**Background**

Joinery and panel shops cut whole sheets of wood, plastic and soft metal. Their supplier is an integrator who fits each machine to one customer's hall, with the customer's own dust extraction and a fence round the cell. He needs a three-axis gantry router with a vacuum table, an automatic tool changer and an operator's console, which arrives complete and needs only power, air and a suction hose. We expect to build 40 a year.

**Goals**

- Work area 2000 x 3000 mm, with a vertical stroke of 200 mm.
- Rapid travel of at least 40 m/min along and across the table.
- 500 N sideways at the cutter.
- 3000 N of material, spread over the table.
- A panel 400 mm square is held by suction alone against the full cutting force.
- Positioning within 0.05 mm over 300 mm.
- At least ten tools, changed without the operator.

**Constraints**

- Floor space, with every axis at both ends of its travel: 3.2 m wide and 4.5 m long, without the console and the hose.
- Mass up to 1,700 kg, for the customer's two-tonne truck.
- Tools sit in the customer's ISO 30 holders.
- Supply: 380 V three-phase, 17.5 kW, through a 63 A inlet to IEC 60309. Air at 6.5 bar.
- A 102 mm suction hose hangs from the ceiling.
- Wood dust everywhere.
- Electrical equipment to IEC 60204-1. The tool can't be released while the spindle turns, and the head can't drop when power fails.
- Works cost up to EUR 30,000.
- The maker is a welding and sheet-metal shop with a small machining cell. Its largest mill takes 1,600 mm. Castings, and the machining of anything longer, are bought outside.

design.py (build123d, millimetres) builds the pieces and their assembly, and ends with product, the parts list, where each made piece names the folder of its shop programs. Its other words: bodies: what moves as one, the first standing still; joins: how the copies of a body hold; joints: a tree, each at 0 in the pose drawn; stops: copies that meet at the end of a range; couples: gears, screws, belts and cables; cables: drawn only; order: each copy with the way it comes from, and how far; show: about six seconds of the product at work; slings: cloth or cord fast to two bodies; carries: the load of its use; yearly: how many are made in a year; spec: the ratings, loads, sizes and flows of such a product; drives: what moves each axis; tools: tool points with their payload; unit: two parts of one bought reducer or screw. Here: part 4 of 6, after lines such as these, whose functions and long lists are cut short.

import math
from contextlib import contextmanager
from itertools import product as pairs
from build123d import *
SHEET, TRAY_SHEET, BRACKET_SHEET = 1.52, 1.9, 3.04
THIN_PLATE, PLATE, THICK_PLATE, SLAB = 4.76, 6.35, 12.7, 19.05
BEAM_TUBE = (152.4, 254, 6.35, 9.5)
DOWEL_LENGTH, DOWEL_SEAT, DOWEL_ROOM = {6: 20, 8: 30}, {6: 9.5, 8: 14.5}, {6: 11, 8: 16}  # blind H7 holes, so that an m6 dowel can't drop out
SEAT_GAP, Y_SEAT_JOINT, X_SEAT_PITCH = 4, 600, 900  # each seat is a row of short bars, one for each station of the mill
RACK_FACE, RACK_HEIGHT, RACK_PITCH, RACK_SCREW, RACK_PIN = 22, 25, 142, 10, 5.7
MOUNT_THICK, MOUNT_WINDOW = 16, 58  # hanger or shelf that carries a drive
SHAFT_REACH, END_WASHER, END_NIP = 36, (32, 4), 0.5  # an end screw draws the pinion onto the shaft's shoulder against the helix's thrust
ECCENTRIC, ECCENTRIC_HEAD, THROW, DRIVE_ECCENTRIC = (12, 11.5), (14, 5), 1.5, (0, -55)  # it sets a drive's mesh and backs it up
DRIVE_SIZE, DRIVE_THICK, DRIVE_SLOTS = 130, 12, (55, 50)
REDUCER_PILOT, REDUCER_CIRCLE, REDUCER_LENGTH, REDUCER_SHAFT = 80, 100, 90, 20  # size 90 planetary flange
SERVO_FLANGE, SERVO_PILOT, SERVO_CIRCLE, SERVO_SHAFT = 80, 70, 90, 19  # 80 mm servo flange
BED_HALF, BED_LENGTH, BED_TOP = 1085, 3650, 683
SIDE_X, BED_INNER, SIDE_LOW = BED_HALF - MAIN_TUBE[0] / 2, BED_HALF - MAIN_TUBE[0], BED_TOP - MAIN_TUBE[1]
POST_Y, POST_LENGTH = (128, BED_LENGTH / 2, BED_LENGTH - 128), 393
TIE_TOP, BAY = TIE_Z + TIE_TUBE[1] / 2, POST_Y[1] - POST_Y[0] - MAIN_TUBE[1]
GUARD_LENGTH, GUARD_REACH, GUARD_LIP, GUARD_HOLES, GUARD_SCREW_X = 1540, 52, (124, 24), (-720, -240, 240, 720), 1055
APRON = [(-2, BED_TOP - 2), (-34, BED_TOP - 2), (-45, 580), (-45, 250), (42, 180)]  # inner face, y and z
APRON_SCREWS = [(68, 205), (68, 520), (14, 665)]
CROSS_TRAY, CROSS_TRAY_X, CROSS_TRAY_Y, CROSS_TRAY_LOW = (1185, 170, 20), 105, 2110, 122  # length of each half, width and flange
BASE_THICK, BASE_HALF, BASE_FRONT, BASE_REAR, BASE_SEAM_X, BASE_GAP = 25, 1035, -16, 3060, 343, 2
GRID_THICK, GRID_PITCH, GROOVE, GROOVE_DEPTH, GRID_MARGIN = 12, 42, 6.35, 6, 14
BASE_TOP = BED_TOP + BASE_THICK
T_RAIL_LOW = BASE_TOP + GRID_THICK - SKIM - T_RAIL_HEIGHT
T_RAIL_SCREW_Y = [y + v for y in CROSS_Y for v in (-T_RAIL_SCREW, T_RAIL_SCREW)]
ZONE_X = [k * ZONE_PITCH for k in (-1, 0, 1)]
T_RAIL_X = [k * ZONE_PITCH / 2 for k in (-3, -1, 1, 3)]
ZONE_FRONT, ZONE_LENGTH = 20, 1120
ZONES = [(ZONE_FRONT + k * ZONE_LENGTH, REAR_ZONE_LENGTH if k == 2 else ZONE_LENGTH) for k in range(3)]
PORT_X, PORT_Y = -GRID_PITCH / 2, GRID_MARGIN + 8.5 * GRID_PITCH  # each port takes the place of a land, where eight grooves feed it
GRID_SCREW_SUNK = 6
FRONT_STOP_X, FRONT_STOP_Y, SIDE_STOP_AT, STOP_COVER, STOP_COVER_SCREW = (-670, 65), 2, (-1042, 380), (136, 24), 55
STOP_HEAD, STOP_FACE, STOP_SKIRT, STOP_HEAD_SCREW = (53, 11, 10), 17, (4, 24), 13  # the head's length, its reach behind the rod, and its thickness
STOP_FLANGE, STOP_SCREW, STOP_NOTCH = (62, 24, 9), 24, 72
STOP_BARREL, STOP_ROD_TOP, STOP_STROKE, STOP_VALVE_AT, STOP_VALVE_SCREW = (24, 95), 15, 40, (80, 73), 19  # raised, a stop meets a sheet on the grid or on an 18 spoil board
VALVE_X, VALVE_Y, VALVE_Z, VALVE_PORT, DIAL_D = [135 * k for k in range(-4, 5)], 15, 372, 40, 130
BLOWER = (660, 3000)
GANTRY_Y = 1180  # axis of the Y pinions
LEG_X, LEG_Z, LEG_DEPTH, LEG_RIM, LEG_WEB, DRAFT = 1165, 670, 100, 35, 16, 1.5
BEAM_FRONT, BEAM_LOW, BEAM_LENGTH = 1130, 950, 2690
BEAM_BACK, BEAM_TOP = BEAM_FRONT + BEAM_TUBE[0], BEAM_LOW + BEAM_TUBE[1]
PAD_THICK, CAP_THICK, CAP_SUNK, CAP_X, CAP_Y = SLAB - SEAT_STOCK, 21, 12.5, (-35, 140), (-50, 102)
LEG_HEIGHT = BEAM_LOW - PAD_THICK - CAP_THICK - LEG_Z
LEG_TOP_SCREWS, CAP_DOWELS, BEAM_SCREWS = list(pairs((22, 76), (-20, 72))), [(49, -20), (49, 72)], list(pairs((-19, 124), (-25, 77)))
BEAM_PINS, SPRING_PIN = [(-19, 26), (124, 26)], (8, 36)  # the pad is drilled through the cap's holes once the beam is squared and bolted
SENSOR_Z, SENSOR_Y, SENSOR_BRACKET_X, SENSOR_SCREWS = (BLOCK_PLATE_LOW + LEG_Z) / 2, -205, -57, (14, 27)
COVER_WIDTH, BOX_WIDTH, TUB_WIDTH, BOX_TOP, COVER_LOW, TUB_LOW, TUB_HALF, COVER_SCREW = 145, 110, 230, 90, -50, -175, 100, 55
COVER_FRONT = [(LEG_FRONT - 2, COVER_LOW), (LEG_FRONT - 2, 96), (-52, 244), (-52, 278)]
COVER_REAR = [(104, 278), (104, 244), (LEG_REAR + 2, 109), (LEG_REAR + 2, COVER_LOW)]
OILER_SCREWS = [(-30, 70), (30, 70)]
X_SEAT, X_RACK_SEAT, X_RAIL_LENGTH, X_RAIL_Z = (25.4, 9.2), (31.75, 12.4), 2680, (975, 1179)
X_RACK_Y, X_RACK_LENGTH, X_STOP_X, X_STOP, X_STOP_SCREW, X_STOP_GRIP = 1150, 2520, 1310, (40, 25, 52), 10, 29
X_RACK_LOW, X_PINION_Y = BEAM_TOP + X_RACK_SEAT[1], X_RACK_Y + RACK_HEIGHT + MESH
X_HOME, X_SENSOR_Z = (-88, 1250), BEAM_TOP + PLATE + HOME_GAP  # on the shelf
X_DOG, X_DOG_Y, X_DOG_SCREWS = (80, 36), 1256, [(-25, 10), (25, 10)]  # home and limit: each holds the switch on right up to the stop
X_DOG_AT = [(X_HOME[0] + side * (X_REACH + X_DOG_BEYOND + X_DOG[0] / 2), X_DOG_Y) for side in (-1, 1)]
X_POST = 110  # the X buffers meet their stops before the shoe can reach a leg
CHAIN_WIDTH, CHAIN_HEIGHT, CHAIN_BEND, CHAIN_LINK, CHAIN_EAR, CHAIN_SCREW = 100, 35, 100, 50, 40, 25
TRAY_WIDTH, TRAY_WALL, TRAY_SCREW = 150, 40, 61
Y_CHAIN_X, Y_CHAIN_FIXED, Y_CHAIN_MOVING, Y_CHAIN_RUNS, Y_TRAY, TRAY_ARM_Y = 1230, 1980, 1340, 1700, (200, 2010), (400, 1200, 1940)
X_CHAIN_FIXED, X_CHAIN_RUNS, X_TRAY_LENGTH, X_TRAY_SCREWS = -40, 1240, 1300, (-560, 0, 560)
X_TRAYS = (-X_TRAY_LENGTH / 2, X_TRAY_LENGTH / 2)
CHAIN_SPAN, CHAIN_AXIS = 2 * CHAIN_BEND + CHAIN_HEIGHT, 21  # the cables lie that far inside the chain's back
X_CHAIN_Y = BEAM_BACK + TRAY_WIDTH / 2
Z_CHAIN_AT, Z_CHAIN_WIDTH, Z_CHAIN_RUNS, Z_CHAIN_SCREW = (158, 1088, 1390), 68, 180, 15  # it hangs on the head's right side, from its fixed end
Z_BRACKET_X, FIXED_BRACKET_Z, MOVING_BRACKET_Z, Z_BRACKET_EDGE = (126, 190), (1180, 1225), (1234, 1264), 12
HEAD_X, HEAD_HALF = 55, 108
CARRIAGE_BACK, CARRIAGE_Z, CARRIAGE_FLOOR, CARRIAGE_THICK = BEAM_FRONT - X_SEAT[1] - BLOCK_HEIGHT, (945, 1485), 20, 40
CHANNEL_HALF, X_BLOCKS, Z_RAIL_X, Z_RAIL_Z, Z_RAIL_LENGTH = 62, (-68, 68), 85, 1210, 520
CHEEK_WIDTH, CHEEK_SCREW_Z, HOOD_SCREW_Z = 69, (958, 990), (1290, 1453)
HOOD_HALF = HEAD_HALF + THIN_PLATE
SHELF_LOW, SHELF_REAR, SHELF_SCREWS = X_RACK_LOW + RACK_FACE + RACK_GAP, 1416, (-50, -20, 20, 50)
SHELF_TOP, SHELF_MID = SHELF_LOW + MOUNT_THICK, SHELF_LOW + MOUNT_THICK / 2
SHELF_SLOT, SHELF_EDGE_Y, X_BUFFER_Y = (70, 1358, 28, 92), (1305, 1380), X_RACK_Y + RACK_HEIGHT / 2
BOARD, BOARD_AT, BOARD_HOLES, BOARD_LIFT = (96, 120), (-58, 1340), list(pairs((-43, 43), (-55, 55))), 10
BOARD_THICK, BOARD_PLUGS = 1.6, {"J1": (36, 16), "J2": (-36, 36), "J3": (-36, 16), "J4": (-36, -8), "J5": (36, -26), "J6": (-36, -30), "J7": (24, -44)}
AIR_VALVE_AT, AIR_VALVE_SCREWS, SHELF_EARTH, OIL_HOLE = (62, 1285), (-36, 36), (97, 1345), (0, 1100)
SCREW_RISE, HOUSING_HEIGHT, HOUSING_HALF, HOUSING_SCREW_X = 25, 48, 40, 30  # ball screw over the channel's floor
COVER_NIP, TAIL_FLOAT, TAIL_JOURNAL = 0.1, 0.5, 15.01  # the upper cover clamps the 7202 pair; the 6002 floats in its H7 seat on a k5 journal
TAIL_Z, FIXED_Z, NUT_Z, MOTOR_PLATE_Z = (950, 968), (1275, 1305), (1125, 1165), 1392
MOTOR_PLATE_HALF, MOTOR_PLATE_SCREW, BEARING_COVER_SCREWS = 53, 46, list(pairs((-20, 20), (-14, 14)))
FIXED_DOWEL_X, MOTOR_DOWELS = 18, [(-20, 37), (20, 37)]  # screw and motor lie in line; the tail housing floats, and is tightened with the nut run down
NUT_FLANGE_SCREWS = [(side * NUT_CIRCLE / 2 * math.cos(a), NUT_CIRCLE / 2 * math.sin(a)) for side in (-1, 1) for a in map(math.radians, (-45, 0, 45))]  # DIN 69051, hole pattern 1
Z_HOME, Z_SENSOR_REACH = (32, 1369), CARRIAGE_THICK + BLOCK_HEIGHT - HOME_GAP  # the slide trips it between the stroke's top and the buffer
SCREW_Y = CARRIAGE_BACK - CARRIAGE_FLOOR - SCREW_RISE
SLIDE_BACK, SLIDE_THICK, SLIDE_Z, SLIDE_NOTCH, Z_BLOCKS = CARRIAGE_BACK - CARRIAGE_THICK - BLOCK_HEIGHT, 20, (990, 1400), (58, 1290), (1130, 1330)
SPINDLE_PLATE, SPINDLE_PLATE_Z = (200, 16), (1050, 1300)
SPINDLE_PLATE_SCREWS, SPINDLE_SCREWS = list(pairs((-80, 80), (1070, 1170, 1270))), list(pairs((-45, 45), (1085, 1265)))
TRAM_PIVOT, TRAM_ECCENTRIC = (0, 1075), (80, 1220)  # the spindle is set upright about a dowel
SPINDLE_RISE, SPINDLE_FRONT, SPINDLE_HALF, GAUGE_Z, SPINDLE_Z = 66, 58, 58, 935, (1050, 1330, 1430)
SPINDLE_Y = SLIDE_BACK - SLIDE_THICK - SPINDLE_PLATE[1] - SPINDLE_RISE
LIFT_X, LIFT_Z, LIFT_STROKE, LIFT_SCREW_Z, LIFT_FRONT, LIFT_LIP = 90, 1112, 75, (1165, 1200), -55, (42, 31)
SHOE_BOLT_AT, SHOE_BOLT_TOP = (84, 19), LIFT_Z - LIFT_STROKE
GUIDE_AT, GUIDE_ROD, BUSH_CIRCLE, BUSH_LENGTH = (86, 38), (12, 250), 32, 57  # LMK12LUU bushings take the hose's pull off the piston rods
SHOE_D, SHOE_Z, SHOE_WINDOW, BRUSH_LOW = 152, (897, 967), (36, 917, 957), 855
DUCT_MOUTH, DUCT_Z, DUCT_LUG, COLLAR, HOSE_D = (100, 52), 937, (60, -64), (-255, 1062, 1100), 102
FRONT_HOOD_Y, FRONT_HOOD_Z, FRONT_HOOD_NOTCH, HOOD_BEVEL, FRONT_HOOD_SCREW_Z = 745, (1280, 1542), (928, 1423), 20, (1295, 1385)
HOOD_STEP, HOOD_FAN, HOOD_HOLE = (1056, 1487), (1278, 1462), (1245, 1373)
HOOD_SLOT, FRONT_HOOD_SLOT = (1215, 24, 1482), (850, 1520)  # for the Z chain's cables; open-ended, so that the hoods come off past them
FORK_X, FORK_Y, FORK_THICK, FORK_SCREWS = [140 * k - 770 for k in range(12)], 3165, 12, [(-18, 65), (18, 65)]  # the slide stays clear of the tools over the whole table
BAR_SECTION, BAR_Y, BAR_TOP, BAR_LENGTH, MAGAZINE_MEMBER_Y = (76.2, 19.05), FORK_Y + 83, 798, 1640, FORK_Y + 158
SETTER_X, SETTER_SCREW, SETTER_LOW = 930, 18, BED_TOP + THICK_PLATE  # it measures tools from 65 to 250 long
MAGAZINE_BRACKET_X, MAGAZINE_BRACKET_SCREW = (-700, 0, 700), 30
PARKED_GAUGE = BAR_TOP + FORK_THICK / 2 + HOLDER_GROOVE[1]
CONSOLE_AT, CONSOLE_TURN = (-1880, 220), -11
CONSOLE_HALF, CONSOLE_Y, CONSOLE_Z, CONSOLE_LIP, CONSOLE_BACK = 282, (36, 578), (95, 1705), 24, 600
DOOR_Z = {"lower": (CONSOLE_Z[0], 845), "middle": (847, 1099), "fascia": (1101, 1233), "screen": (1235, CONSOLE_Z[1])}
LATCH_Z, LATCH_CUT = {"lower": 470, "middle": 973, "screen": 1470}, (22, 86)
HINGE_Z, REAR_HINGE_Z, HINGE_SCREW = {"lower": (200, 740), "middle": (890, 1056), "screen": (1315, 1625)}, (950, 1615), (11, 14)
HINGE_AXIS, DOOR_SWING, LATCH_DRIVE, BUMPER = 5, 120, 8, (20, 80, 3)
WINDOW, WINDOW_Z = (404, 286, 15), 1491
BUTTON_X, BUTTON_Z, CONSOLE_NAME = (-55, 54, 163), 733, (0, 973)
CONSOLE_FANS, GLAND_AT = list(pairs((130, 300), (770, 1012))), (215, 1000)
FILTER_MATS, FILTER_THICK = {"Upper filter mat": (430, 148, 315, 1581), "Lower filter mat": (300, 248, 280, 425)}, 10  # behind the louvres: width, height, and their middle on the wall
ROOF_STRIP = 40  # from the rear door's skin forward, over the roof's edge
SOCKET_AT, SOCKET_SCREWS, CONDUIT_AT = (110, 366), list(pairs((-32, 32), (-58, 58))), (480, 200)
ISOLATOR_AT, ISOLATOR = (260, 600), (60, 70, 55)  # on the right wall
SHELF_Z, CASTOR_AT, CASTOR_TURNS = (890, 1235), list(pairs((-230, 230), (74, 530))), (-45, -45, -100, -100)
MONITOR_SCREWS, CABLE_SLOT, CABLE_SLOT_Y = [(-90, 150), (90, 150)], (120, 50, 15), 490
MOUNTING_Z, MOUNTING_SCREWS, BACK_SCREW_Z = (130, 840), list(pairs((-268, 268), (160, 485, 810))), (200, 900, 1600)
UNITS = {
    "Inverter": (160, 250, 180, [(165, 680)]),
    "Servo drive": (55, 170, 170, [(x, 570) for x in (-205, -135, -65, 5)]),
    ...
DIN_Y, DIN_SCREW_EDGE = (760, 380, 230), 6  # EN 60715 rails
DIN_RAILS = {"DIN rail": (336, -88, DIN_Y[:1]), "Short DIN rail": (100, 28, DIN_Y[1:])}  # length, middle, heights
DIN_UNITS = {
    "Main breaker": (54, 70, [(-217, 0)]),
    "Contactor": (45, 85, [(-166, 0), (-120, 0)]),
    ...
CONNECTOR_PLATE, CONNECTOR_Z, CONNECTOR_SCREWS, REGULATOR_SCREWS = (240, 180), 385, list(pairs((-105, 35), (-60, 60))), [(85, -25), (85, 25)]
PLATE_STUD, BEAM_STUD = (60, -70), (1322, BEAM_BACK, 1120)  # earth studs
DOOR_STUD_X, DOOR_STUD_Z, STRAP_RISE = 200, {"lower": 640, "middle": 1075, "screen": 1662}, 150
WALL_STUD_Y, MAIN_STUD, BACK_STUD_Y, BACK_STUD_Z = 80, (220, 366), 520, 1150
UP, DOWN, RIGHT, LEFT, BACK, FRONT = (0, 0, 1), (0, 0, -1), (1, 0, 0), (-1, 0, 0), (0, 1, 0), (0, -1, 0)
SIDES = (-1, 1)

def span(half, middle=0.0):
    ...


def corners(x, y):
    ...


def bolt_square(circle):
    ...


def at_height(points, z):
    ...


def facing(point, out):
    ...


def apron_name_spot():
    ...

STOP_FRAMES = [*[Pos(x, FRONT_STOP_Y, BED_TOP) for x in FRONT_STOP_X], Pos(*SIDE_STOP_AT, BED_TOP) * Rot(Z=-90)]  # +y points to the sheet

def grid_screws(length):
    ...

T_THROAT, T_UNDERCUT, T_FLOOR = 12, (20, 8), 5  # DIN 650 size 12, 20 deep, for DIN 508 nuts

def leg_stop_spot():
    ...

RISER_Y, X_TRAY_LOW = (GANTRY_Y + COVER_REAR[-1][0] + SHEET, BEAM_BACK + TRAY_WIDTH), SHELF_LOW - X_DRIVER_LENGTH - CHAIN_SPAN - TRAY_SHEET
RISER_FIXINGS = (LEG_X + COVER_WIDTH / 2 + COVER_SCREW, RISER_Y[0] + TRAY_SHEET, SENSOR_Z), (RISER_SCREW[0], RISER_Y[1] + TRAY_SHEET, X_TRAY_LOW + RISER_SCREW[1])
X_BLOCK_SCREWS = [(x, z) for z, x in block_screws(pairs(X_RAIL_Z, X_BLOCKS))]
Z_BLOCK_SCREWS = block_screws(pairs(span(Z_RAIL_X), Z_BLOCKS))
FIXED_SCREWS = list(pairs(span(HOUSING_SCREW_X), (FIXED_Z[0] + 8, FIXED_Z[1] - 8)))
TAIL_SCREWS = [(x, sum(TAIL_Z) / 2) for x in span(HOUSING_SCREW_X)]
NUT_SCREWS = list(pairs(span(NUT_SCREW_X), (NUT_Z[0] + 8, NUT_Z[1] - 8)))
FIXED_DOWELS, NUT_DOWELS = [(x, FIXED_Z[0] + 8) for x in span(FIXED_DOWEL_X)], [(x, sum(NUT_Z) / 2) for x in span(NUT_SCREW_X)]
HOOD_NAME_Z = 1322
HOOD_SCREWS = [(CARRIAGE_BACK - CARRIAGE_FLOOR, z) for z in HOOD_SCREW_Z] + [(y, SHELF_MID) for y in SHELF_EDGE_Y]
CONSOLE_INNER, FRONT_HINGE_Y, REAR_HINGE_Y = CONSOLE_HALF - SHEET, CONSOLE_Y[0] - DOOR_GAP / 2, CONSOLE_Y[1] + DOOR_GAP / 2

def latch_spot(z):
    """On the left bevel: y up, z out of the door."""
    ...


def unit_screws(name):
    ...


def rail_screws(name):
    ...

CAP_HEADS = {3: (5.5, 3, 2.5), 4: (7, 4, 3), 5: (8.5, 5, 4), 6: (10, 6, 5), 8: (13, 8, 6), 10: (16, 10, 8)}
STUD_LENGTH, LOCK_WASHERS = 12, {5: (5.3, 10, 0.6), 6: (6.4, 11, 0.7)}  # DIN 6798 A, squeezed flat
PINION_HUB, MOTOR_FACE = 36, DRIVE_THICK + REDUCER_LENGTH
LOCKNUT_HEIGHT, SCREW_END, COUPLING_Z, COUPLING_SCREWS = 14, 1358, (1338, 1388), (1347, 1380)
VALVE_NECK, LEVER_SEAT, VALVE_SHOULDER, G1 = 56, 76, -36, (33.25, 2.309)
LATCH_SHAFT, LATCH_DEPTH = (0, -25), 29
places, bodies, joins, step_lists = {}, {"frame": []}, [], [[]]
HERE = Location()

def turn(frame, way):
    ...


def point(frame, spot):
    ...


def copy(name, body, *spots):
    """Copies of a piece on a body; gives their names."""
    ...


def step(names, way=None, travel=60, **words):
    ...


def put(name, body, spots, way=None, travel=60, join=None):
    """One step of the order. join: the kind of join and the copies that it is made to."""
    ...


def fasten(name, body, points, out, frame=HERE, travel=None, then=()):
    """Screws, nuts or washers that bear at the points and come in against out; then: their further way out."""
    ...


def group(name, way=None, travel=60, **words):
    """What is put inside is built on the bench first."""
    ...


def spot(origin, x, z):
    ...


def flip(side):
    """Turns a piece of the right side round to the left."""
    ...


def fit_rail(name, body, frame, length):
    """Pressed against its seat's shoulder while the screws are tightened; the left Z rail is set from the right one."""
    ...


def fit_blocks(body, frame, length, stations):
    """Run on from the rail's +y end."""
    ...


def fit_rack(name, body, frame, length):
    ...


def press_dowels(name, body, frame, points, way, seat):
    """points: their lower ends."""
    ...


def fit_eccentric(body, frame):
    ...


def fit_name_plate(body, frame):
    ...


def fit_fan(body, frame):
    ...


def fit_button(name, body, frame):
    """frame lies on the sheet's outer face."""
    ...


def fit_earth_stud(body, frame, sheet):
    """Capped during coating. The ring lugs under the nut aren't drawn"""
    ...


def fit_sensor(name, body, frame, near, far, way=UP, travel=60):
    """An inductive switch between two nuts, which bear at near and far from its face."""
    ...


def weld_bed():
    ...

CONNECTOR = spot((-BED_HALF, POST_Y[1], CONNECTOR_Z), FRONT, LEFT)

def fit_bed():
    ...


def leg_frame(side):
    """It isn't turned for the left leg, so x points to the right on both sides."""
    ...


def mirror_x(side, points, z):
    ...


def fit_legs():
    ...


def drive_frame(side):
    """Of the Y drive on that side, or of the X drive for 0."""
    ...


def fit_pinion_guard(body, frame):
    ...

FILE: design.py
def fit_drive(name, body, side):
    frame = drive_frame(side)
    out = turn(frame, UP)
    with group(f"{name} drive", out, 150):
        put("Drive plate", body, frame)
        step(copy("Reducer", body, frame) + copy("Reducer output", f"{name} pinion", frame) + copy("Reducer input", f"{name} rotor", frame), out)
        fasten("Cap screw M6x16", body, at_height(bolt_square(REDUCER_CIRCLE), 6.5), DOWN, frame, 26)
        put("Pinion", f"{name} pinion", frame, turn(frame, DOWN))
        washer = frame * facing((0, 0, -SHAFT_REACH - END_NIP), DOWN)
        put("End washer", f"{name} pinion", washer, turn(frame, DOWN), 20)
        fasten("Countersunk screw M6x16", f"{name} pinion", [(0, 0, END_WASHER[1])], UP, washer, 22)
        put("Set screw M6x8", f"{name} pinion", frame * facing((-PINION_HUB / 2, 0, -10), LEFT), turn(frame, LEFT), 12)
        motor = frame * Pos(0, 0, MOTOR_FACE)
        step(copy("Servo motor", body, motor * Rot(Z=0 if side else 180)) + copy("Servo rotor", f"{name} rotor", motor), out)
        fasten("Cap screw M6x20", body, at_height(bolt_square(SERVO_CIRCLE), 10), UP, motor)
    fit_eccentric(body, frame * Pos(*DRIVE_ECCENTRIC, DRIVE_THICK))
    fasten("Washer M6", body, at_height(corners(*DRIVE_SLOTS), DRIVE_THICK), UP, frame)
    fasten("Cap screw M6x25", body, at_height(corners(*DRIVE_SLOTS), DRIVE_THICK + 1.6), UP, frame)


def fit_beam():
    middle = (0, BEAM_FRONT + BEAM_TUBE[0] / 2, BEAM_LOW + BEAM_TUBE[1] / 2)
    with group("beam", UP, 100):
        beam = put("Beam", "gantry", Pos(middle))
        put("X rail seat", "gantry", [spot((k * X_SEAT_PITCH, BEAM_FRONT, z), RIGHT, FRONT) for z in X_RAIL_Z for k in (-1, 0, 1)], FRONT, join=("weld", beam))
        for name in ("Left X rack seat", "X rack seat"):
            put(name, "gantry", Pos(0, X_RACK_Y, BEAM_TOP), UP, join=("weld", beam))
        fit_earth_stud("gantry", facing(BEAM_STUD, BACK), beam)
        for side in SIDES:
            put("Beam pad", "gantry", leg_frame(side) * Pos(0, sum(CAP_Y) / 2, LEG_HEIGHT + CAP_THICK) * flip(side) * Pos(0, -sum(CAP_Y) / 2), DOWN, join=("weld", beam))
            put("Beam cap", "gantry", spot((side * BEAM_LENGTH / 2, *middle[1:]), BACK, (side, 0, 0)), (side, 0, 0), join=("weld", beam))
    for side in SIDES:
        fasten("Cap screw M10x35", "gantry", mirror_x(side, BEAM_SCREWS, LEG_HEIGHT), DOWN, leg_frame(side))
    for k, side in enumerate(SIDES, 1):
        pins = step(copy("Spring pin", "gantry", *[leg_frame(side) * Pos(p) for p in mirror_x(side, BEAM_PINS, LEG_HEIGHT)]), path=[[0, 0, -60], [0, -400, 0]])
        joins.extend([pin, f"{seat}-{k}", "press"] for pin in pins for seat in ("Leg cap", "Beam pad"))
    for z in X_RAIL_Z:
        rail = spot((0, BEAM_FRONT - X_SEAT[1], z), DOWN, FRONT)
        fit_rail("X rail", "gantry", rail, X_RAIL_LENGTH)
        fit_blocks("carriage", rail, X_RAIL_LENGTH, [HEAD_X + x for x in X_BLOCKS])
    fit_rack("X rack", "gantry", spot((0, X_RACK_Y + RACK_SCREW, X_RACK_LOW), BACK, UP), X_RACK_LENGTH)
    stops = [(side * X_STOP_X, X_RACK_Y + RACK_HEIGHT / 2) for side in SIDES]
    put("X stop", "gantry", [Pos(*p, X_RACK_LOW) for p in stops], UP)
    fasten("Cap screw M8x40", "gantry", [(u, y, X_RACK_LOW + X_STOP_GRIP) for x, y in stops for u in span(X_STOP_SCREW, x)], UP, travel=70)
    put("X dog", "gantry", [Pos(*p, BEAM_TOP) for p in X_DOG_AT], UP)
    fasten("Button screw M5x12", "gantry", [(x + u, y + v, BEAM_TOP + PLATE) for x, y in X_DOG_AT for u, v in X_DOG_SCREWS], UP)
    for middle in X_TRAYS:
        tray = X_CHAIN * Pos(middle - X_CHAIN_FIXED, 0)
        put("X tray", "gantry", tray * Pos(0, 0, -TRAY_SHEET), BACK)
        fasten("Button screw M5x10", "gantry", [(x, TRAY_SHEET - TRAY_WIDTH / 2, 24) for x in X_TRAY_SCREWS], BACK, tray)


X_CHAIN = Pos(X_CHAIN_FIXED, X_CHAIN_Y, X_TRAY_LOW + TRAY_SHEET)
Y_CHAIN = Pos(Y_CHAIN_X, Y_CHAIN_FIXED, TIE_TOP + TRAY_SHEET) * Rot(Z=90)
CARRIAGE = spot((HEAD_X, CARRIAGE_BACK, 0), RIGHT, FRONT)
SLIDE = spot((HEAD_X, SLIDE_BACK, 0), RIGHT, FRONT)
SCREW, SPINDLE, HEAD = Pos(HEAD_X, SCREW_Y), Pos(HEAD_X, SPINDLE_Y), Pos(HEAD_X, 0)
Z_CHAIN = HEAD * spot(Z_CHAIN_AT, UP, FRONT)


def fit_carriage():
    with group("carriage", FRONT, 100):
        carriage = put("Carriage", "carriage", CARRIAGE)
        press_dowels("Short dowel", "carriage", CARRIAGE, at_height(FIXED_DOWELS, CARRIAGE_FLOOR - DOWEL_SEAT[6]), UP, carriage)
        press_dowels("Short dowel", "carriage", SCREW, at_height(MOTOR_DOWELS, MOTOR_PLATE_Z - DOWEL_SEAT[6]), UP, carriage)
    fasten("Cap screw M5x20", "carriage", at_height(X_BLOCK_SCREWS, 14.5), UP, CARRIAGE, 50)
    shelf = HEAD * Pos(0, 0, SHELF_TOP)
    with group("shelf", BACK, 400):
        put("Shelf", "carriage", HEAD * Pos(0, 0, SHELF_LOW))
        fit_pinion_guard("carriage", drive_frame(0))
        fasten("Lock washer M5", "carriage", [(*SHELF_EARTH, 0)], UP, shelf)  # its teeth bite through the anodising
        fasten("Button screw M5x10", "carriage", [(*SHELF_EARTH, LOCK_WASHERS[5][2])], UP, shelf)
    fasten("Cap screw M6x25", "carriage", [(x, SHELF_MID, 13) for x in SHELF_SCREWS], UP, CARRIAGE, 56)
    fit_drive("X", "carriage", 0)
    fit_sensor("Long home switch", "carriage", HEAD * Pos(*X_HOME, X_SENSOR_Z), SHELF_LOW - X_SENSOR_Z, SHELF_TOP - X_SENSOR_Z)
    fit_sensor("Long home switch", "carriage", CARRIAGE * facing((*Z_HOME, Z_SENSOR_REACH), DOWN), Z_SENSOR_REACH - CARRIAGE_FLOOR, Z_SENSOR_REACH, DOWN, 100)
    put("Air valves", "carriage", shelf * Pos(AIR_VALVE_AT), UP)
    fasten("Cap screw M4x12", "carriage", [(AIR_VALVE_AT[0] + x, AIR_VALVE_AT[1], 6) for x in AIR_VALVE_SCREWS], UP, shelf)
    board = shelf * Pos(BOARD_AT)
    put("Board spacer", "carriage", [board * Pos(p) for p in BOARD_HOLES], UP, 20)
    put("Head board", "carriage", board * Pos(0, 0, BOARD_LIFT), UP)
    fasten("Cap screw M3x6", "carriage", at_height(BOARD_HOLES, BOARD_LIFT + BOARD_THICK), UP, board)
    for x in span(Z_RAIL_X):
        rail = CARRIAGE * Pos(x, Z_RAIL_Z, CARRIAGE_THICK)
        fit_rail("Z rail", "carriage", rail, Z_RAIL_LENGTH)
        fit_blocks("slide", rail, Z_RAIL_LENGTH, [z - Z_RAIL_Z for z in Z_BLOCKS])


def fit_bearings(size, heights, top):
    """Into their housing from above, and the cover over them."""
    for z in heights:
        step(copy(f"Bearing {size} inner ring", "Z screw", SCREW * Pos(0, 0, z)) + copy(f"Bearing {size} outer ring", "carriage", SCREW * Pos(0, 0, z)), UP, 110)
    cover = put("Bearing cover", "carriage", SCREW * Pos(0, 0, top), UP, 80)
    fasten("Cap screw M4x12", "carriage", at_height(BEARING_COVER_SCREWS, top + THIN_PLATE), UP, SCREW)
    return cover


def fit_ball_screw():
    with group("ball screw", FRONT, 150):
        screw, _ = step(copy("Ball screw", "Z screw", SCREW) + copy("Ball nut", "slide", SCREW * Pos(0, 0, NUT_Z[1])))
        with group("nut housing", DOWN, 220):
            housing = put("Nut housing", "slide", SCREW * Pos(0, 0, NUT_Z[0]))
            press_dowels("Short dowel", "slide", SLIDE, at_height(NUT_DOWELS, -DOWEL_SEAT[6]), UP, housing)
        fasten("Cap screw M6x25", "slide", at_height(NUT_FLANGE_SCREWS, NUT_Z[1] + 10), UP, SCREW)
        with group("fixed housing", UP, 110):
            housing = put("Fixed housing", "carriage", SCREW * Pos(0, 0, FIXED_Z[0]))
            put("Z buffer", "carriage", SCREW * facing((0, 0, FIXED_Z[0]), DOWN), DOWN, 20, ("press", housing))
        fit_bearings(7202, (FIXED_Z[1] - 22, FIXED_Z[1] - 11), FIXED_Z[1])
        put("Locknut", "Z screw", SCREW * Pos(0, 0, FIXED_Z[1]), UP, 70)
        with group("tail bearing", DOWN):
            put("Tail housing", "carriage", SCREW * Pos(0, 0, TAIL_Z[0]))
            cover = fit_bearings(6002, [TAIL_Z[1] - TAIL_FLOAT - 9], TAIL_Z[1])
            put("Z buffer", "carriage", SCREW * Pos(0, 0, TAIL_Z[1] + THIN_PLATE), UP, 20, ("press", cover))
        joins.append(["Bearing 6002 inner ring-1", screw, "press"])
        put("Coupling", "Z screw", SCREW, UP)
        put("Set screw M6x8", "Z screw", SCREW * facing((0, -6 - 8, COUPLING_SCREWS[0]), FRONT), FRONT, 20)
    fasten("Cap screw M6x55", "carriage", at_height(FIXED_SCREWS + TAIL_SCREWS, CARRIAGE_FLOOR + HOUSING_HEIGHT - 8), UP, CARRIAGE, 70)
    put("Motor plate", "carriage", SCREW * Pos(0, 0, MOTOR_PLATE_Z), UP, 120)
    fasten("Cap screw M6x25", "carriage", [(x, SCREW_RISE + CARRIAGE_FLOOR / 2, MOTOR_PLATE_Z + MOUNT_THICK - 4) for x in span(MOTOR_PLATE_SCREW)], UP, SCREW, 32)
    motor = SCREW * Pos(0, 0, MOTOR_PLATE_Z + MOUNT_THICK)
    step(copy("Brake servo motor", "carriage", motor) + copy("Brake servo rotor", "Z screw", motor), UP, 120)
    put("Set screw M6x8", "Z screw", SCREW * facing((0, -SERVO_SHAFT / 2 - 8, COUPLING_SCREWS[1]), FRONT), FRONT, 20)
    fasten("Cap screw M6x20", "carriage", at_height(bolt_square(SERVO_CIRCLE), 10), UP, motor)


def fit_tool(body, frame, way, seat):
    holder, _ = step(copy("Tool holder", body, frame) + copy("Cutter", body, frame), way, 100)
    joins.append([holder, seat, "snap"])  # a fork snaps round the groove; in the spindle, the drawbar's gripper pulls on the stud


def fit_slide():
    with group("slide", FRONT, 100):
        slide = put("Slide", "slide", SLIDE)
        press_dowels("Short dowel", "slide", SLIDE, [(*TRAM_PIVOT, SLIDE_THICK - DOWEL_SEAT[6])], UP, slide)
    fasten("Cap screw M5x20", "slide", at_height(Z_BLOCK_SCREWS, SLIDE_THICK - 5.5), UP, SLIDE, 28)
    fasten("Cap screw M6x25", "slide", at_height(NUT_SCREWS, SLIDE_THICK - 7), UP, SLIDE, 34)
    plate = SLIDE * Pos(0, 0, SLIDE_THICK)
    with group("spindle", FRONT, 150):
        step(copy("Spindle", "slide", SPINDLE) + copy("Spindle nose", "slide", SPINDLE) + copy("Spindle shaft", "spindle", SPINDLE * Pos(0, 0, GAUGE_Z)))
        fit_tool("spindle", SPINDLE * Pos(0, 0, GAUGE_Z), DOWN, "Spindle shaft-1")
        put("Spindle plate", "slide", plate, BACK)
        fasten("Cap screw M8x20", "slide", at_height(SPINDLE_SCREWS, 8.5), DOWN, plate, 32)
    fit_eccentric("slide", plate * Pos(*TRAM_ECCENTRIC, SPINDLE_PLATE[1]) * Rot(Z=90))
    fasten("Cap screw M8x30", "slide", at_height(SPINDLE_PLATE_SCREWS, SPINDLE_PLATE[1]), UP, plate)
    shoe_top = SHOE_Z[1] + THIN_PLATE
    for side, hand in zip(SIDES, ("Left", "Right")):
        out, x = (side, 0, 0), side * LIFT_X
        with group(f"{hand.lower()} lift", out, 100):
            bracket = put(f"{hand} lift bracket", "slide", SPINDLE * Pos(0, 0, LIFT_Z))
            put("Bracket lip", "slide", SPINDLE * spot((side * (HOOD_HALF - LIFT_LIP[0] / 2), LIFT_FRONT, LIFT_Z + LIFT_LIP[1] / 2), RIGHT, FRONT), FRONT, join=("weld", bracket))
            guide = SPINDLE * Pos(side * GUIDE_AT[0], GUIDE_AT[1])
            put("Guide bush", "slide", guide * Pos(0, 0, LIFT_Z + THIN_PLATE), UP, 100)
            fasten("Cap screw M4x10", "slide", at_height(bolt_square(BUSH_CIRCLE), LIFT_Z + THIN_PLATE + 6), UP, guide, 90)
            guide_rod = put("Guide rod", "shoe", guide * Pos(0, 0, shoe_top), UP, 280)
            put("Shaft collar", "shoe", guide * Pos(0, 0, LIFT_Z + THIN_PLATE + BUSH_LENGTH) * Rot(Z=-90), UP, join=("clamp", guide_rod))
            cylinder = SPINDLE * Pos(x, 0, LIFT_Z + THIN_PLATE)
            step(copy("Lift cylinder", "slide", cylinder) + copy("Lift piston", "shoe", cylinder), UP, 260)
            fasten("Thin nut M16x1.5", "slide", [(x, 0, LIFT_Z)], DOWN, SPINDLE, 170)
            put("Nut M6", "shoe", SPINDLE * Pos(x, 0, shoe_top), DOWN, 30)
        fasten("Button screw M5x12", "slide", [(side * (HEAD_HALF + THIN_PLATE), z, SLIDE_THICK / 2) for z in LIFT_SCREW_Z], out, SLIDE)
    with group("dust shoe", path=[[0, 0, -133], [0, -300, 0]]):
        shoe = put("Shoe plate", "shoe", SPINDLE * Pos(0, 0, SHOE_Z[1]))
        ring = put("Shoe ring", "shoe", SPINDLE * Pos(0, 0, SHOE_Z[0]), DOWN, join=("weld", shoe))
        put("Shoe duct", "shoe", SPINDLE * Pos(0, 0, SHOE_Z[1]), FRONT)
        fasten("Tapping screw 4.8x19", "shoe", [(x, DUCT_LUG[1], shoe_top) for x in span(DUCT_LUG[0])], UP, SPINDLE)
        put("Brush", "shoe", SPINDLE, DOWN, join=("glue", ring))  # only its tape is glued; the brush peels off
        for x in span(SHOE_BOLT_AT[0]):  # their heads end the lift, under the brackets
            with group(f"{'left' if x < 0 else 'right'} shoe bolt", UP, 20):
                fasten("Cap screw M6x70", "shoe", [(x, SHOE_BOLT_AT[1], SHOE_BOLT_TOP - CAP_HEADS[6][1])], UP, SPINDLE)
                put("Nut M6", "shoe", SPINDLE * Pos(x, SHOE_BOLT_AT[1], shoe_top), DOWN, 30)
            fasten("Nut M6", "shoe", [(x, SHOE_BOLT_AT[1], SHOE_Z[1])], DOWN, SPINDLE)
    fasten("Cap screw M8x16", "shoe", [(x, GUIDE_AT[1], SHOE_Z[1]) for x in span(GUIDE_AT[0])], DOWN, SPINDLE, 125)
    fasten("Nut M6", "shoe", [(x, 0, SHOE_Z[1]) for x in span(LIFT_X)], DOWN, SPINDLE)
    for side in SIDES:
        put("Carriage cheek", "carriage", spot((HEAD_X + side * HEAD_HALF + (side > 0) * THIN_PLATE, CARRIAGE_BACK, 0), FRONT, LEFT), (side, 0, 0))
        fasten("Button screw M5x12", "carriage", [(side * HOOD_HALF, z, CARRIAGE_FLOOR) for z in CHEEK_SCREW_Z + FIXED_BRACKET_Z * (side < 0)], (side, 0, 0), CARRIAGE)


def fit_chains():
    put("Y tray", "frame", Y_CHAIN * Pos(0, 0, -TRAY_SHEET), RIGHT, 200)
    fasten("Button screw M5x10", "frame", [(x, y, TIE_TOP + TRAY_SHEET) for x in span(TRAY_SCREW, Y_CHAIN_X) for y in TRAY_ARM_Y], UP)
    for name, frame, fixed, moving, end, screw in (("Y chain", Y_CHAIN, "frame", "gantry", Y_CHAIN_MOVING - Y_CHAIN_FIXED, "Cap screw M6x20"), ("X chain", X_CHAIN, "gantry", "carriage", HEAD_X - X_CHAIN_FIXED, "Cap screw M6x55")):
        step(copy(name, fixed, frame), in_place="threaded")
        if moving == "carriage":
            put("X chain driver", moving, frame * Pos(end, 0, CHAIN_SPAN), BACK, 120)
        fasten("Button screw M6x16", fixed, [(0, y, -TRAY_SHEET) for y in span(CHAIN_SCREW)], DOWN, frame)
        fasten("Nut M6", fixed, [(0, y, 8) for y in span(CHAIN_SCREW)], UP, frame)
        fasten(screw, moving, [(end, y, CHAIN_SPAN - 8) for y in span(CHAIN_SCREW)], DOWN, frame)
    put("Fixed chain bracket", "carriage", HEAD, RIGHT)
    fasten("Button screw M5x20", "carriage", [(HOOD_HALF + THIN_PLATE, z, CARRIAGE_FLOOR) for z in FIXED_BRACKET_Z], RIGHT, CARRIAGE)
    put("Moving chain bracket", "slide", HEAD, RIGHT)
    fasten("Button screw M5x12", "slide", [(HEAD_HALF + THIN_PLATE, z, SLIDE_THICK / 2) for z in MOVING_BRACKET_Z], RIGHT, SLIDE)
    step(copy("Z chain", "carriage", Z_CHAIN), in_place="threaded")
    for body, z, way in (("carriage", 8, UP), ("slide", CHAIN_SPAN - 8, DOWN)):
        fasten("Button screw M6x16", body, [(0, y, z) for y in span(Z_CHAIN_SCREW)], way, Z_CHAIN)


def cover_frame(side):
    return leg_frame(side) * Pos(side * COVER_WIDTH / 2)


def leg_stop_frame(side):
    origin, out = leg_stop_spot()
    return cover_frame(side) * spot(origin, RIGHT, out)


def fit_covers():
    outer = COVER_WIDTH + BOX_WIDTH
    for side, hand in zip(SIDES, ("left", "right")):
        out, cover, at = (side, 0, 0), cover_frame(side), lambda x: leg_frame(side) * Pos(side * x)
        with group(f"{hand} leg cover", out, 270):
            wall = put("Cover side", "gantry", at(COVER_WIDTH - SHEET / 2))
            front = put("Cover front", "gantry", cover, FRONT, join=("weld", wall))
            rear = put("Cover rear" if side > 0 else "Oiler cover rear", "gantry", cover, BACK, join=("weld", wall))
            box = put("Motor box", "gantry", at(outer - BOX_WIDTH / 2), out, join=("weld", wall, front, rear))
            end = put("Motor box end", "gantry", at(outer - SHEET / 2), out, join=("weld", box))
            put("Motor tub", "gantry", at(outer - TUB_WIDTH / 2), DOWN, join=("weld", end))
            fit_button("Stop button", "gantry", leg_stop_frame(side))
        fasten("Button screw M5x10", "gantry", [(x, COVER_FRONT[0][0] - SHEET, SENSOR_Z - LEG_Z) for x in span(COVER_SCREW)], FRONT, cover)
        fasten("Button screw M5x10", "gantry", [(-side * COVER_SCREW, COVER_REAR[-1][0] + SHEET, SENSOR_Z - LEG_Z)], BACK, cover)
        put(f"{hand.title()} riser", "gantry", HERE, BACK, 200)
        for screw, (x, y, z) in zip(("Button screw M5x12", "Tapping screw 3.5x9.5"), RISER_FIXINGS):
            fasten(screw, "gantry", [(side * x, y, z)], BACK)
    put("Oiler", "gantry", OILER, BACK)
    fasten("Tapping screw 3.5x9.5", "gantry", at_height(OILER_SCREWS, 2), UP, OILER)
    with group("rear hood", UP, 400):
        roof = put("Hood roof", "carriage", HEAD)
        put("Hood fan side", "carriage", spot((HEAD_X - HOOD_HALF - SHEET, 0, 0), BACK, RIGHT), LEFT, join=("weld", roof))
        put("Hood side", "carriage", spot((HEAD_X + HOOD_HALF, 0, 0), BACK, RIGHT), RIGHT, join=("weld", roof))
        fit_fan("carriage", spot((HEAD_X - HOOD_HALF - SHEET, *HOOD_FAN), FRONT, LEFT))
    for side in SIDES:
        out, x = (side, 0, 0), side * (HOOD_HALF + SHEET)
        fasten("Button screw M5x16", "carriage", [(x, *p) for p in HOOD_SCREWS[side > 0:2]], out, HEAD)
        fasten("Button screw M5x10", "carriage", [(x, *p) for p in HOOD_SCREWS[2:]], out, HEAD)
        post = HEAD * facing((x, X_BUFFER_Y, SHELF_MID), out)
        put("Buffer post", "carriage", post, out, 20)
        put("Buffer", "carriage", post * Pos(0, 0, X_POST), out, 20)
    with group("front hood", FRONT, 320):
        hood = put("Front hood", "slide", HEAD * Pos(0, 0, FRONT_HOOD_Z[0]))
        put("Front hood lid", "slide", HEAD * Pos(0, 0, FRONT_HOOD_Z[1] - SHEET), UP, join=("weld", hood))
        fit_name_plate("slide", spot((HEAD_X, FRONT_HOOD_Y - SHEET, HOOD_NAME_Z), RIGHT, FRONT))
    for side in SIDES:
        fasten("Button screw M5x10", "slide", [(side * (HEAD_HALF + SHEET), z, SLIDE_THICK / 2) for z in FRONT_HOOD_SCREW_Z], (side, 0, 0), SLIDE)
    collar = SPINDLE * Pos(0, *COLLAR[:2])
    put("Hose clip", "shoe", collar * Pos(0, 0, 3), UP)
    put("Dust hose", "shoe", collar, UP, 45, ("clamp", "Shoe duct-1", "Hose clip-1"))


OILER = cover_frame(-1) * spot((0, COVER_REAR[-1][0] + SHEET, 0), LEFT, BACK)

def fit_vacuum():
    for k, x in enumerate(VALVE_X):  # screwed in on sealing cord, which lets each stem look forward
        step(copy("Valve", "frame", Pos(x, VALVE_Y, VALVE_Z)) + copy("Valve ball", f"valve {k + 1}", Pos(x, VALVE_Y, VALVE_Z)), UP)
    put("Blower", "frame", Pos(BLOWER), BACK, 1000)
    ends = [spot((x, 0, 0), BACK, RIGHT) for x in (-BED_HALF - SHEET, BED_HALF)]
    with group("apron", FRONT, 150):
        apron = put("Apron", "frame", HERE)
        top = put("Apron top", "frame", HERE, UP, join=("weld", apron))
        for side, end in zip(SIDES, ends):
            put("Apron end", "frame", end, (side, 0, 0), join=("weld", apron, top))
        put("Valve dial", "frame", [spot((x, APRON[2][0] - SHEET, VALVE_Z), RIGHT, FRONT) for x in VALVE_X], FRONT, join=("glue", apron))
        fit_name_plate("frame", apron_name_spot())
    for side in SIDES:
        fasten("Button screw M5x10", "frame", [(side * (BED_HALF + SHEET), *p) for p in APRON_SCREWS], (side, 0, 0))
    for k, x in enumerate(VALVE_X):
        put("Valve lever", f"valve {k + 1}", Pos(x, VALVE_Y, VALVE_Z), FRONT)
        fasten("Thin nut M8", f"valve {k + 1}", [(x, VALVE_Y - LEVER_SEAT - 4, VALVE_Z)], FRONT)


def fit_table():
    """Boards and grid plates are bonded face to face with epoxy; the screws hold them while it sets."""
    boards = [[put(f"{name} {kind} board", "frame", Pos(0, 0, BED_TOP), UP, 100) for kind in ("base", "side")] for name in ("Front", "Middle", "Rear")]
    put("T-slot rail", "frame", [Pos(x, ZONE_FRONT, T_RAIL_LOW) for x in T_RAIL_X], UP)
    fasten("Countersunk screw M5x20", "frame", at_height(pairs(T_RAIL_X, T_RAIL_SCREW_Y), T_RAIL_LOW + T_FLOOR), UP, travel=45)
    for (y, length), under in zip(ZONES, boards):
        for x in ZONE_X:
            board = under[x > BASE_SEAM_X]
            plate = put("Grid plate" if length == ZONE_LENGTH else "Rear grid plate", "frame", Pos(x, y, BASE_TOP), UP, join=("glue", board))
            fasten("Button screw M5x16", "frame", [(x + u, y + v, BASE_TOP + GRID_THICK - GRID_SCREW_SUNK) for u, v in grid_screws(length)], UP, travel=25)
            put("Vacuum port", "frame", Pos(x + PORT_X, y + PORT_Y, BASE_TOP), UP, 80, ("glue", plate, board))
    for side, k in pairs(SIDES, (0.5, 1.5)):
        guard = Pos(side * BASE_HALF, GUARD_LENGTH * k, BED_TOP) * flip(side)
        put("Chip guard" if side > 0 else "Notched rail guard" if k < 1 else "Rail guard", "frame", guard, UP)
        fasten("Button screw M5x10", "frame", [(GUARD_SCREW_X - BASE_HALF, y, SHEET) for y in GUARD_HOLES], UP, guard)
    put("Tube grommet", "frame", Pos(*SIDE_STOP_AT, SIDE_LOW), DOWN, 20, ("snap", "Left side member-1"))
    for k, (name, frame) in enumerate(zip(("Front stop", "Front stop", "Side stop"), STOP_FRAMES), 1):  # the machine mills their faces in line with its axes, raised
        step(copy("Stop cylinder", "frame", frame) + copy("Stop piston", f"stop {k}", frame), UP, 140)
        fasten("Cap screw M5x10", "frame", [(x, 0, STOP_FLANGE[2] - 5.5) for x in span(STOP_SCREW)], UP, frame, 35)
        head = frame * Pos(0, 0, STOP_ROD_TOP + STOP_HEAD[2]) * Rot(Y=180)
        put(name, f"stop {k}", head, UP)
        fasten("Cap screw M4x10", f"stop {k}", [(x, 0, 4.5) for x in span(STOP_HEAD_SCREW)], DOWN, head, 20)
    for x in FRONT_STOP_X:
        cover = spot((x, BASE_FRONT, BED_TOP + BASE_THICK / 2), RIGHT, FRONT)
        put("Stop cover", "frame", cover, FRONT)
        fasten("Button screw M5x16", "frame", [(u, 0, PLATE) for u in span(STOP_COVER_SCREW)], UP, cover)


def fit_magazine():
    put("Magazine bracket", "frame", [Pos(x, MAGAZINE_MEMBER_Y, BED_TOP) for x in MAGAZINE_BRACKET_X], UP)
    feet = [(u, MAGAZINE_MEMBER_Y) for x in MAGAZINE_BRACKET_X for u in span(MAGAZINE_BRACKET_SCREW, x)]
    fasten("Washer M6", "frame", at_height(feet, BED_TOP + PLATE), UP)
    fasten("Cap screw M6x16", "frame", at_height(feet, BED_TOP + PLATE + 1.6), UP)
    put("Magazine bar", "frame", Pos(0, BAR_Y, BAR_TOP), UP)
    fasten("Cap screw M6x25", "frame", [(u, BAR_Y + 12, BAR_TOP) for x in MAGAZINE_BRACKET_X for u in span(MAGAZINE_BRACKET_SCREW - 10, x)], UP, travel=30)
    forks = put("Tool fork", "frame", [Pos(x, FORK_Y, BAR_TOP) for x in FORK_X], UP)
    fasten("Cap screw M6x25", "frame", [(x + u, FORK_Y + v, BAR_TOP + FORK_THICK) for x in FORK_X for u, v in FORK_SCREWS], UP)
    put("Setter arm", "frame", Pos(SETTER_X, FORK_Y, BED_TOP), UP)
    fasten("Cap screw M6x20", "frame", [(x, MAGAZINE_MEMBER_Y, SETTER_LOW) for x in span(SETTER_SCREW, SETTER_X)], UP)
    put("Tool setter", "frame", Pos(SETTER_X, FORK_Y, SETTER_LOW), UP)
    fasten("Cap screw M6x25", "frame", [(SETTER_X, FORK_Y, BED_TOP)], DOWN)
    for k, (x, fork) in enumerate(zip(FORK_X, forks)):
        if k != WORKING_TOOL:
            fit_tool("frame", Pos(x, FORK_Y, PARKED_GAUGE), FRONT, fork)


WORKING_TOOL = 6
CONSOLE = Pos(CONSOLE_AT) * Rot(Z=CONSOLE_TURN)
MOUNTING = CONSOLE * spot((0, CONSOLE_Y[1], 0), RIGHT, FRONT)


def console_wall(side, y, z):
    """On a side wall's outer face: y up, z out."""
    return CONSOLE * spot((side * CONSOLE_HALF, y, z), (0, side, 0), (side, 0, 0))


def wall_stud(side, y, z):
    """On a side wall's inner face."""
    return CONSOLE * facing((side * CONSOLE_INNER, y, z), (-side, 0, 0))


def latch_frame(name):
    return CONSOLE * Location(latch_spot(LATCH_Z[name]))


def fit_hinges(side, y, heights, door):
    for z in heights:
        frame = console_wall(side, y, z)
        step(copy("Hinge", "frame", frame) + copy("Hinge leaf", door, frame), turn(frame, UP))
        for body, x in zip((door, "frame"), span(HINGE_SCREW[0])):
            fasten("Tapping screw 3.5x9.5", body, [(x, v, 3) for v in span(HINGE_SCREW[1])], UP, frame)


def fit_panel(name, body):
    """A door or the fascia with its two ribs; gives the panel's name and theirs."""
    panel = put("Fascia" if name == "fascia" else f"{name.title()} door", body, CONSOLE)
    rib = {"middle": "Green door rib", "fascia": "Fascia rib"}.get(name, "Door rib")
    return panel, [put(rib, body, CONSOLE * Pos(0, 0, z) * Rot(Y=angle), side, join=("weld", panel)) for z, angle, side in zip(DOOR_Z[name], (0, 180), (DOWN, UP))]


def fit_door(name):
    body, handle, latch, way = f"{name} door", f"{name} latch", latch_frame(name), lambda v: turn(CONSOLE, v)
    with group(body, way(FRONT), 80):
        door, _ = fit_panel(name, body)
        fit_earth_stud(body, CONSOLE * facing((DOOR_STUD_X, SHEET, DOOR_STUD_Z[name]), BACK), door)
        housing, _ = step(copy("Latch", body, latch) + copy("Latch handle", handle, latch), turn(latch, UP))
        joins.append([housing, door, "snap"])
        if name == "lower":
            for button, x in zip(("Stop button", "Start button", "Signal lamp"), BUTTON_X):
                fit_button(button, body, CONSOLE * spot((x, 0, BUTTON_Z), RIGHT, FRONT))
        if name == "middle":
            fit_name_plate(body, CONSOLE * spot((CONSOLE_NAME[0], 0, CONSOLE_NAME[1]), RIGHT, FRONT))
        if name == "screen":
            put("Window pane", body, CONSOLE * spot((0, SHEET, WINDOW_Z), RIGHT, BACK), way(BACK), join=("glue", door))
    fit_hinges(1, FRONT_HINGE_Y, HINGE_Z[name], body)
    cam = latch * Pos(*LATCH_SHAFT, -LATCH_DEPTH - BRACKET_SHEET)
    from_behind = [way((110, 40, 0)), way((0, CONSOLE_BACK, 0))]
    step(copy("Latch cam", handle, cam), path=[turn(latch, (0, 0, -25)), *from_behind])
    fasten("Washer M6", handle, [(0, 0, 0)], DOWN, cam, then=from_behind)
    fasten("Button screw M6x10", handle, [(0, 0, -1.6)], DOWN, cam, then=from_behind)


def fit_console():
    way = lambda v: turn(CONSOLE, v)
    level = lambda z: CONSOLE * Pos(0, 0, z)
    left = put("Console left side", "frame", CONSOLE, way(LEFT))
    decks = [put("Console floor", "frame", level(CONSOLE_Z[0]), way(RIGHT)), put("Console roof", "frame", level(CONSOLE_Z[1]), way(RIGHT))]
    decks += put("Console shelf", "frame", [level(z) for z in SHELF_Z], way(RIGHT))
    joins.extend([left, deck, "weld"] for deck in decks)
    right = put("Console right side", "frame", CONSOLE, way(RIGHT), join=("weld", *decks))
    put("Roof strip", "frame", level(CONSOLE_Z[1]) * Pos(0, CONSOLE_BACK - ROOF_STRIP / 2), UP, join=("weld", decks[1]))
    with group("fascia", way(FRONT), 80):
        _, ribs = fit_panel("fascia", "frame")
    joins.extend([rib, wall, "weld"] for rib in ribs for wall in (left, right))
    for y, z in (MAIN_STUD, *[(WALL_STUD_Y, z - STRAP_RISE) for z in DOOR_STUD_Z.values()]):
        fit_earth_stud("frame", wall_stud(1, y, z), right)
    fit_earth_stud("frame", wall_stud(-1, BACK_STUD_Y, BACK_STUD_Z - STRAP_RISE), left)
    for shelf, z in zip(decks[2:], SHELF_Z):
        put("Grommet", "frame", level(z) * Pos(0, CABLE_SLOT_Y), UP, 20, ("snap", shelf))
    pads = [CONSOLE * spot((BUMPER[0] / 2 - CONSOLE_HALF, CONSOLE_Y[0], z), RIGHT, FRONT) for z in LATCH_Z.values()]
    put("Door bumper", "frame", pads, way(FRONT), join=("glue", left))  # squeezed by the door's edge, it keeps the cam tight behind the lip
    for name, (_, _, y, z) in FILTER_MATS.items():  # only the tape round their edges is glued; the mats peel off
        put(name, "frame", CONSOLE * spot((-CONSOLE_INNER, y, z), BACK, RIGHT), way(RIGHT), join=("glue", left))
    put("Monitor", "frame", level(SHELF_Z[1]), way(FRONT), 300)
    fasten("Tapping screw 4.8x19", "frame", at_height(MONITOR_SCREWS, 10), UP, level(SHELF_Z[1]))
    for name in LATCH_Z:
        fit_door(name)
    for (x, y), angle in zip(CASTOR_AT, CASTOR_TURNS):
        castor = CONSOLE * Pos(x, y) * Rot(Z=angle)
        step(copy("Castor", "frame", castor) + copy("Castor wheel", "frame", castor), DOWN, 30)
    step(copy("Nut M10", "frame", *[CONSOLE * Pos(x, y, CONSOLE_Z[0] + BRACKET_SHEET) for x, y in CASTOR_AT]), path=[[0, 0, 45], way((0, CONSOLE_BACK, 0))])
    for y, z in CONSOLE_FANS:
        fit_fan("frame", console_wall(-1, y, z))
    for name, nut, frame in (("Antenna", "Thin nut M12x1", console_wall(-1, *GLAND_AT)), ("Conduit gland", "Gland nut", console_wall(1, *CONDUIT_AT))):
        put(name, "frame", frame, turn(frame, UP))
        fasten(nut, "frame", [(0, 0, -SHEET)], DOWN, frame)
    isolator = console_wall(1, *ISOLATOR_AT)
    put("Isolator handle", "frame", isolator, way(RIGHT))
    put("Isolator", "frame", isolator * Pos(0, 0, -SHEET), way(LEFT), 22)
    socket = console_wall(1, *SOCKET_AT)
    step(copy("Mains socket", "frame", socket) + copy("Socket lid", "frame", socket), way(RIGHT))
    fasten("Tapping screw 3.5x9.5", "frame", at_height(SOCKET_SCREWS, 3), UP, socket)
    put("Keyboard", "frame", CONSOLE * Pos(0, 120, SHELF_Z[0]), way(BACK), 560, ("rests", decks[2]))
    put("Computer", "frame", CONSOLE * Pos(60, 330, SHELF_Z[0]), way(BACK), 420, ("rests", decks[2]))
    with group("mounting plate", way(BACK), 250):
        put("Mounting plate", "frame", MOUNTING)
        for name, (_, _, _, spots) in UNITS.items():
            put(name, "frame", [MOUNTING * Pos(p) for p in spots], way(FRONT))
            fasten("Tapping screw 3.5x9.5", "frame", at_height(unit_screws(name), 2), UP, MOUNTING)
        rails = []
        for name, (_, x, heights) in DIN_RAILS.items():
            rails += put(name, "frame", [MOUNTING * Pos(x, y) for y in heights], way(FRONT))
            fasten("Tapping screw 3.5x9.5", "frame", at_height(rail_screws(name), 1), UP, MOUNTING)
        for name, (_, _, spots) in DIN_UNITS.items():
            for x, k in spots:
                put(name, "frame", MOUNTING * Pos(x, DIN_Y[k]), way(FRONT), join=("snap", rails[k]))
    fasten("Tapping screw 3.5x9.5", "frame", at_height(MOUNTING_SCREWS, -TRAY_SHEET), DOWN, MOUNTING)
    with group("rear door", way(BACK), 80):
        back = put("Console back", "frame", CONSOLE)
        fit_earth_stud("frame", CONSOLE * facing((-DOOR_STUD_X, CONSOLE_BACK - SHEET, BACK_STUD_Z), FRONT), back)
    fit_hinges(-1, REAR_HINGE_Y, REAR_HINGE_Z, "frame")
    fasten("Tapping screw 3.5x9.5", "frame", [(CONSOLE_HALF + SHEET, CONSOLE_Y[1] - 16, z) for z in BACK_SCREW_Z], RIGHT, CONSOLE)


weld_bed()
fit_bed()
fit_vacuum()
fit_legs()
fit_drive("left Y", "gantry", -1)
fit_drive("right Y", "gantry", 1)
fit_table()
fit_beam()
fit_carriage()
fit_ball_screw()
fit_slide()
fit_chains()
fit_covers()
fit_magazine()
fit_console()


def copies(name, piece):
    return [place * piece for place in places[name]]


# ================================================================ cables and hoses


def cable(d, finish, *legs, radius=None):
    """legs: a body and the corners of the way on it; each corner is rounded."""
    marks = [(body, Vector(p)) for body, *spots in legs for p in spots]
    ways = [(b - a).normalized() for (_, a), (_, b) in zip(marks, marks[1:])]
    through = [(*marks[0], ways[0])]
    for (body, corner), before, after in zip(marks[1:], ways, ways[1:]):
        reach = (radius or 3.2 * d) * math.tan(math.radians(before.get_angle(after)) / 2)
        through += [(body, corner - before * reach, before), (body, corner + after * reach, after)]
    through.append((*marks[-1], ways[-1]))
    kept = [a for a, b in zip(through, through[1:]) if (a[1] - b[1]).length > d / 2] + through[-1:]
    return {"d": d, "finish": finish, "through": [[body, point(HERE, p), turn(HERE, way)] for body, p, way in kept]}


def chain_legs(frame, runs, moving, lane, bodies, inside=CHAIN_AXIS):
    """Through a cable chain, from its fixed end round the bend to its moving end."""
    low, high, bend = inside, CHAIN_SPAN - inside, (moving - runs) / 2
    r = (high - low) / 2
    corner = r * math.tan(math.radians(22.5))
    loop = [(bend - corner, low), (bend - r, low + r - corner), (bend - r, high - r + corner), (bend - corner, high)]
    return [(body, *[point(frame, (x, lane, z)) for x, z in part]) for body, part in zip(bodies, (loop[:2], loop[2:]))]


def on(frame, body, *spots):
    return (body, *[point(frame, p) for p in spots])


LANES = SPINDLE_LANE, X_LANE, Z_LANE, SIGNAL_LANE, AIR_LANE, RIGHT_LANE, LEFT_LANE, STOP_LANE = -36, -23, -12, -1.5, 8, 18, 29, 39
BOX_X, BOX_Y, BOX_LOW, UNDER_BED = -BED_HALF - 55, POST_Y[1] + 35, CONNECTOR_Z - 75, CROSS_TRAY_LOW + 8
TRACKS = [CROSS_TRAY_Y + 15 * k for k in range(-5, 6)]  # in the cross tray: one for each lane, then earth, blower and tool setter
# lane in the Z chain, and height at which it leaves the rear hood
Z_LANES = {"spindle": (-21, 1470), "signal": (-10, 1457), "drawbar": (-3, 1450), "blast": (4, 1443), "shoe up": (10, 1436), "shoe down": (15, 1431), "oil": (20, 1426)}
Y_RUN, X_RUN = ((chain.position.Z + CHAIN_AXIS, chain.position.Z + CHAIN_SPAN - CHAIN_AXIS) for chain in (Y_CHAIN, X_CHAIN))
HEAD_EARTH_LANE, OIL_LANE, SECOND_LAYER = RIGHT_LANE, LEFT_LANE, CHAIN_AXIS - 7  # the legs' lanes are free in the X chain
POWER, SIGNAL, EARTH, AIR, OIL, VACUUM = "#e06a10 plastic", "dark grey plastic", "#a8c020 plastic", "#2a6fc0 plastic", "#e6d9a0 plastic", "grey plastic"


def from_box(x, y, k):
    """Out of the connector box's bottom, and down to the k-th track of the cross tray."""
    return [(BOX_X + x, BOX_Y + y, BOX_LOW), (BOX_X + x, BOX_Y + y, 225), (BOX_X + x, TRACKS[k], UNDER_BED)]


def in_riser(lane, z):
    return 1382 - 0.72 * lane, GANTRY_Y + 228 + 0.4 * lane, z


def to_gantry(lane, inside=CHAIN_AXIS, foot=None):
    """Across under the bed, and through the Y chain to the foot of the right riser."""
    x, apart = Y_CHAIN_X - lane, CHAIN_AXIS - inside
    k, foot = len(LANES) if apart else LANES.index(lane), foot or in_riser(lane, Y_RUN[1])
    start = from_box(lane, 45 - apart, k)
    if lane == AIR_LANE:
        start[:2] = on(CONNECTOR, "frame", (118, -100, 33), (118, -175, 33), (-120, -175, 33))[1:]
    chain = chain_legs(Y_CHAIN, Y_CHAIN_RUNS, Y_CHAIN_MOVING - Y_CHAIN_FIXED, lane, ("frame", "gantry"), inside)
    return [("frame", *start, (x, TRACKS[k], UNDER_BED), (x, TRACKS[k], Y_RUN[0] - apart)), *chain, ("gantry", (x, foot[1], Y_RUN[1] + apart), foot)]


def up_the_leg(lane, y):
    return ("gantry", in_riser(lane, 880), (in_riser(lane, 0)[0], y, X_RUN[0]))


def through_x_chain(lane):
    """Through the X chain to the slot in the shelf."""
    chain = chain_legs(X_CHAIN, X_CHAIN_RUNS, HEAD_X - X_CHAIN_FIXED, lane, ("gantry", "carriage"))
    return [*chain, ("carriage", (HEAD_X + SHELF_SLOT[0], X_CHAIN_Y + lane, X_RUN[1]))]


def to_head(lane):
    return [*to_gantry(lane), up_the_leg(lane, X_CHAIN_Y + lane), *through_x_chain(lane)]


def on_carriage(*spots):
    return on(HEAD, "carriage", *spots)


def on_slide(*spots):
    return on(HEAD, "slide", *spots)


def shelf_slot(lane, z):
    return SHELF_SLOT[0], X_CHAIN_Y + lane, z


def z_height(name, on_slide=False):
    return Z_LANES[name][1] + 20 * on_slide


def through_z_chain(name, x):
    """From x under the rear hood, out through its slot, round the Z chain and up beside the front hood's slot."""
    lane, z = Z_LANES[name]
    outside, rear = Z_CHAIN_AT[0] - lane, Z_CHAIN_AT[1]
    return [
        on_carriage((x, HOOD_SLOT[0], z), (outside, HOOD_SLOT[0], z), (outside, rear - CHAIN_AXIS, z)),
        *chain_legs(Z_CHAIN, Z_CHAIN_RUNS, 0, lane, ("carriage", "slide")),
        on_slide((outside, rear - CHAIN_SPAN + CHAIN_AXIS, z_height(name, True))),
    ]


def down_the_left_leg(x, y):
    return ("gantry", (-x, y, X_RUN[0]), (-x, y, 585))
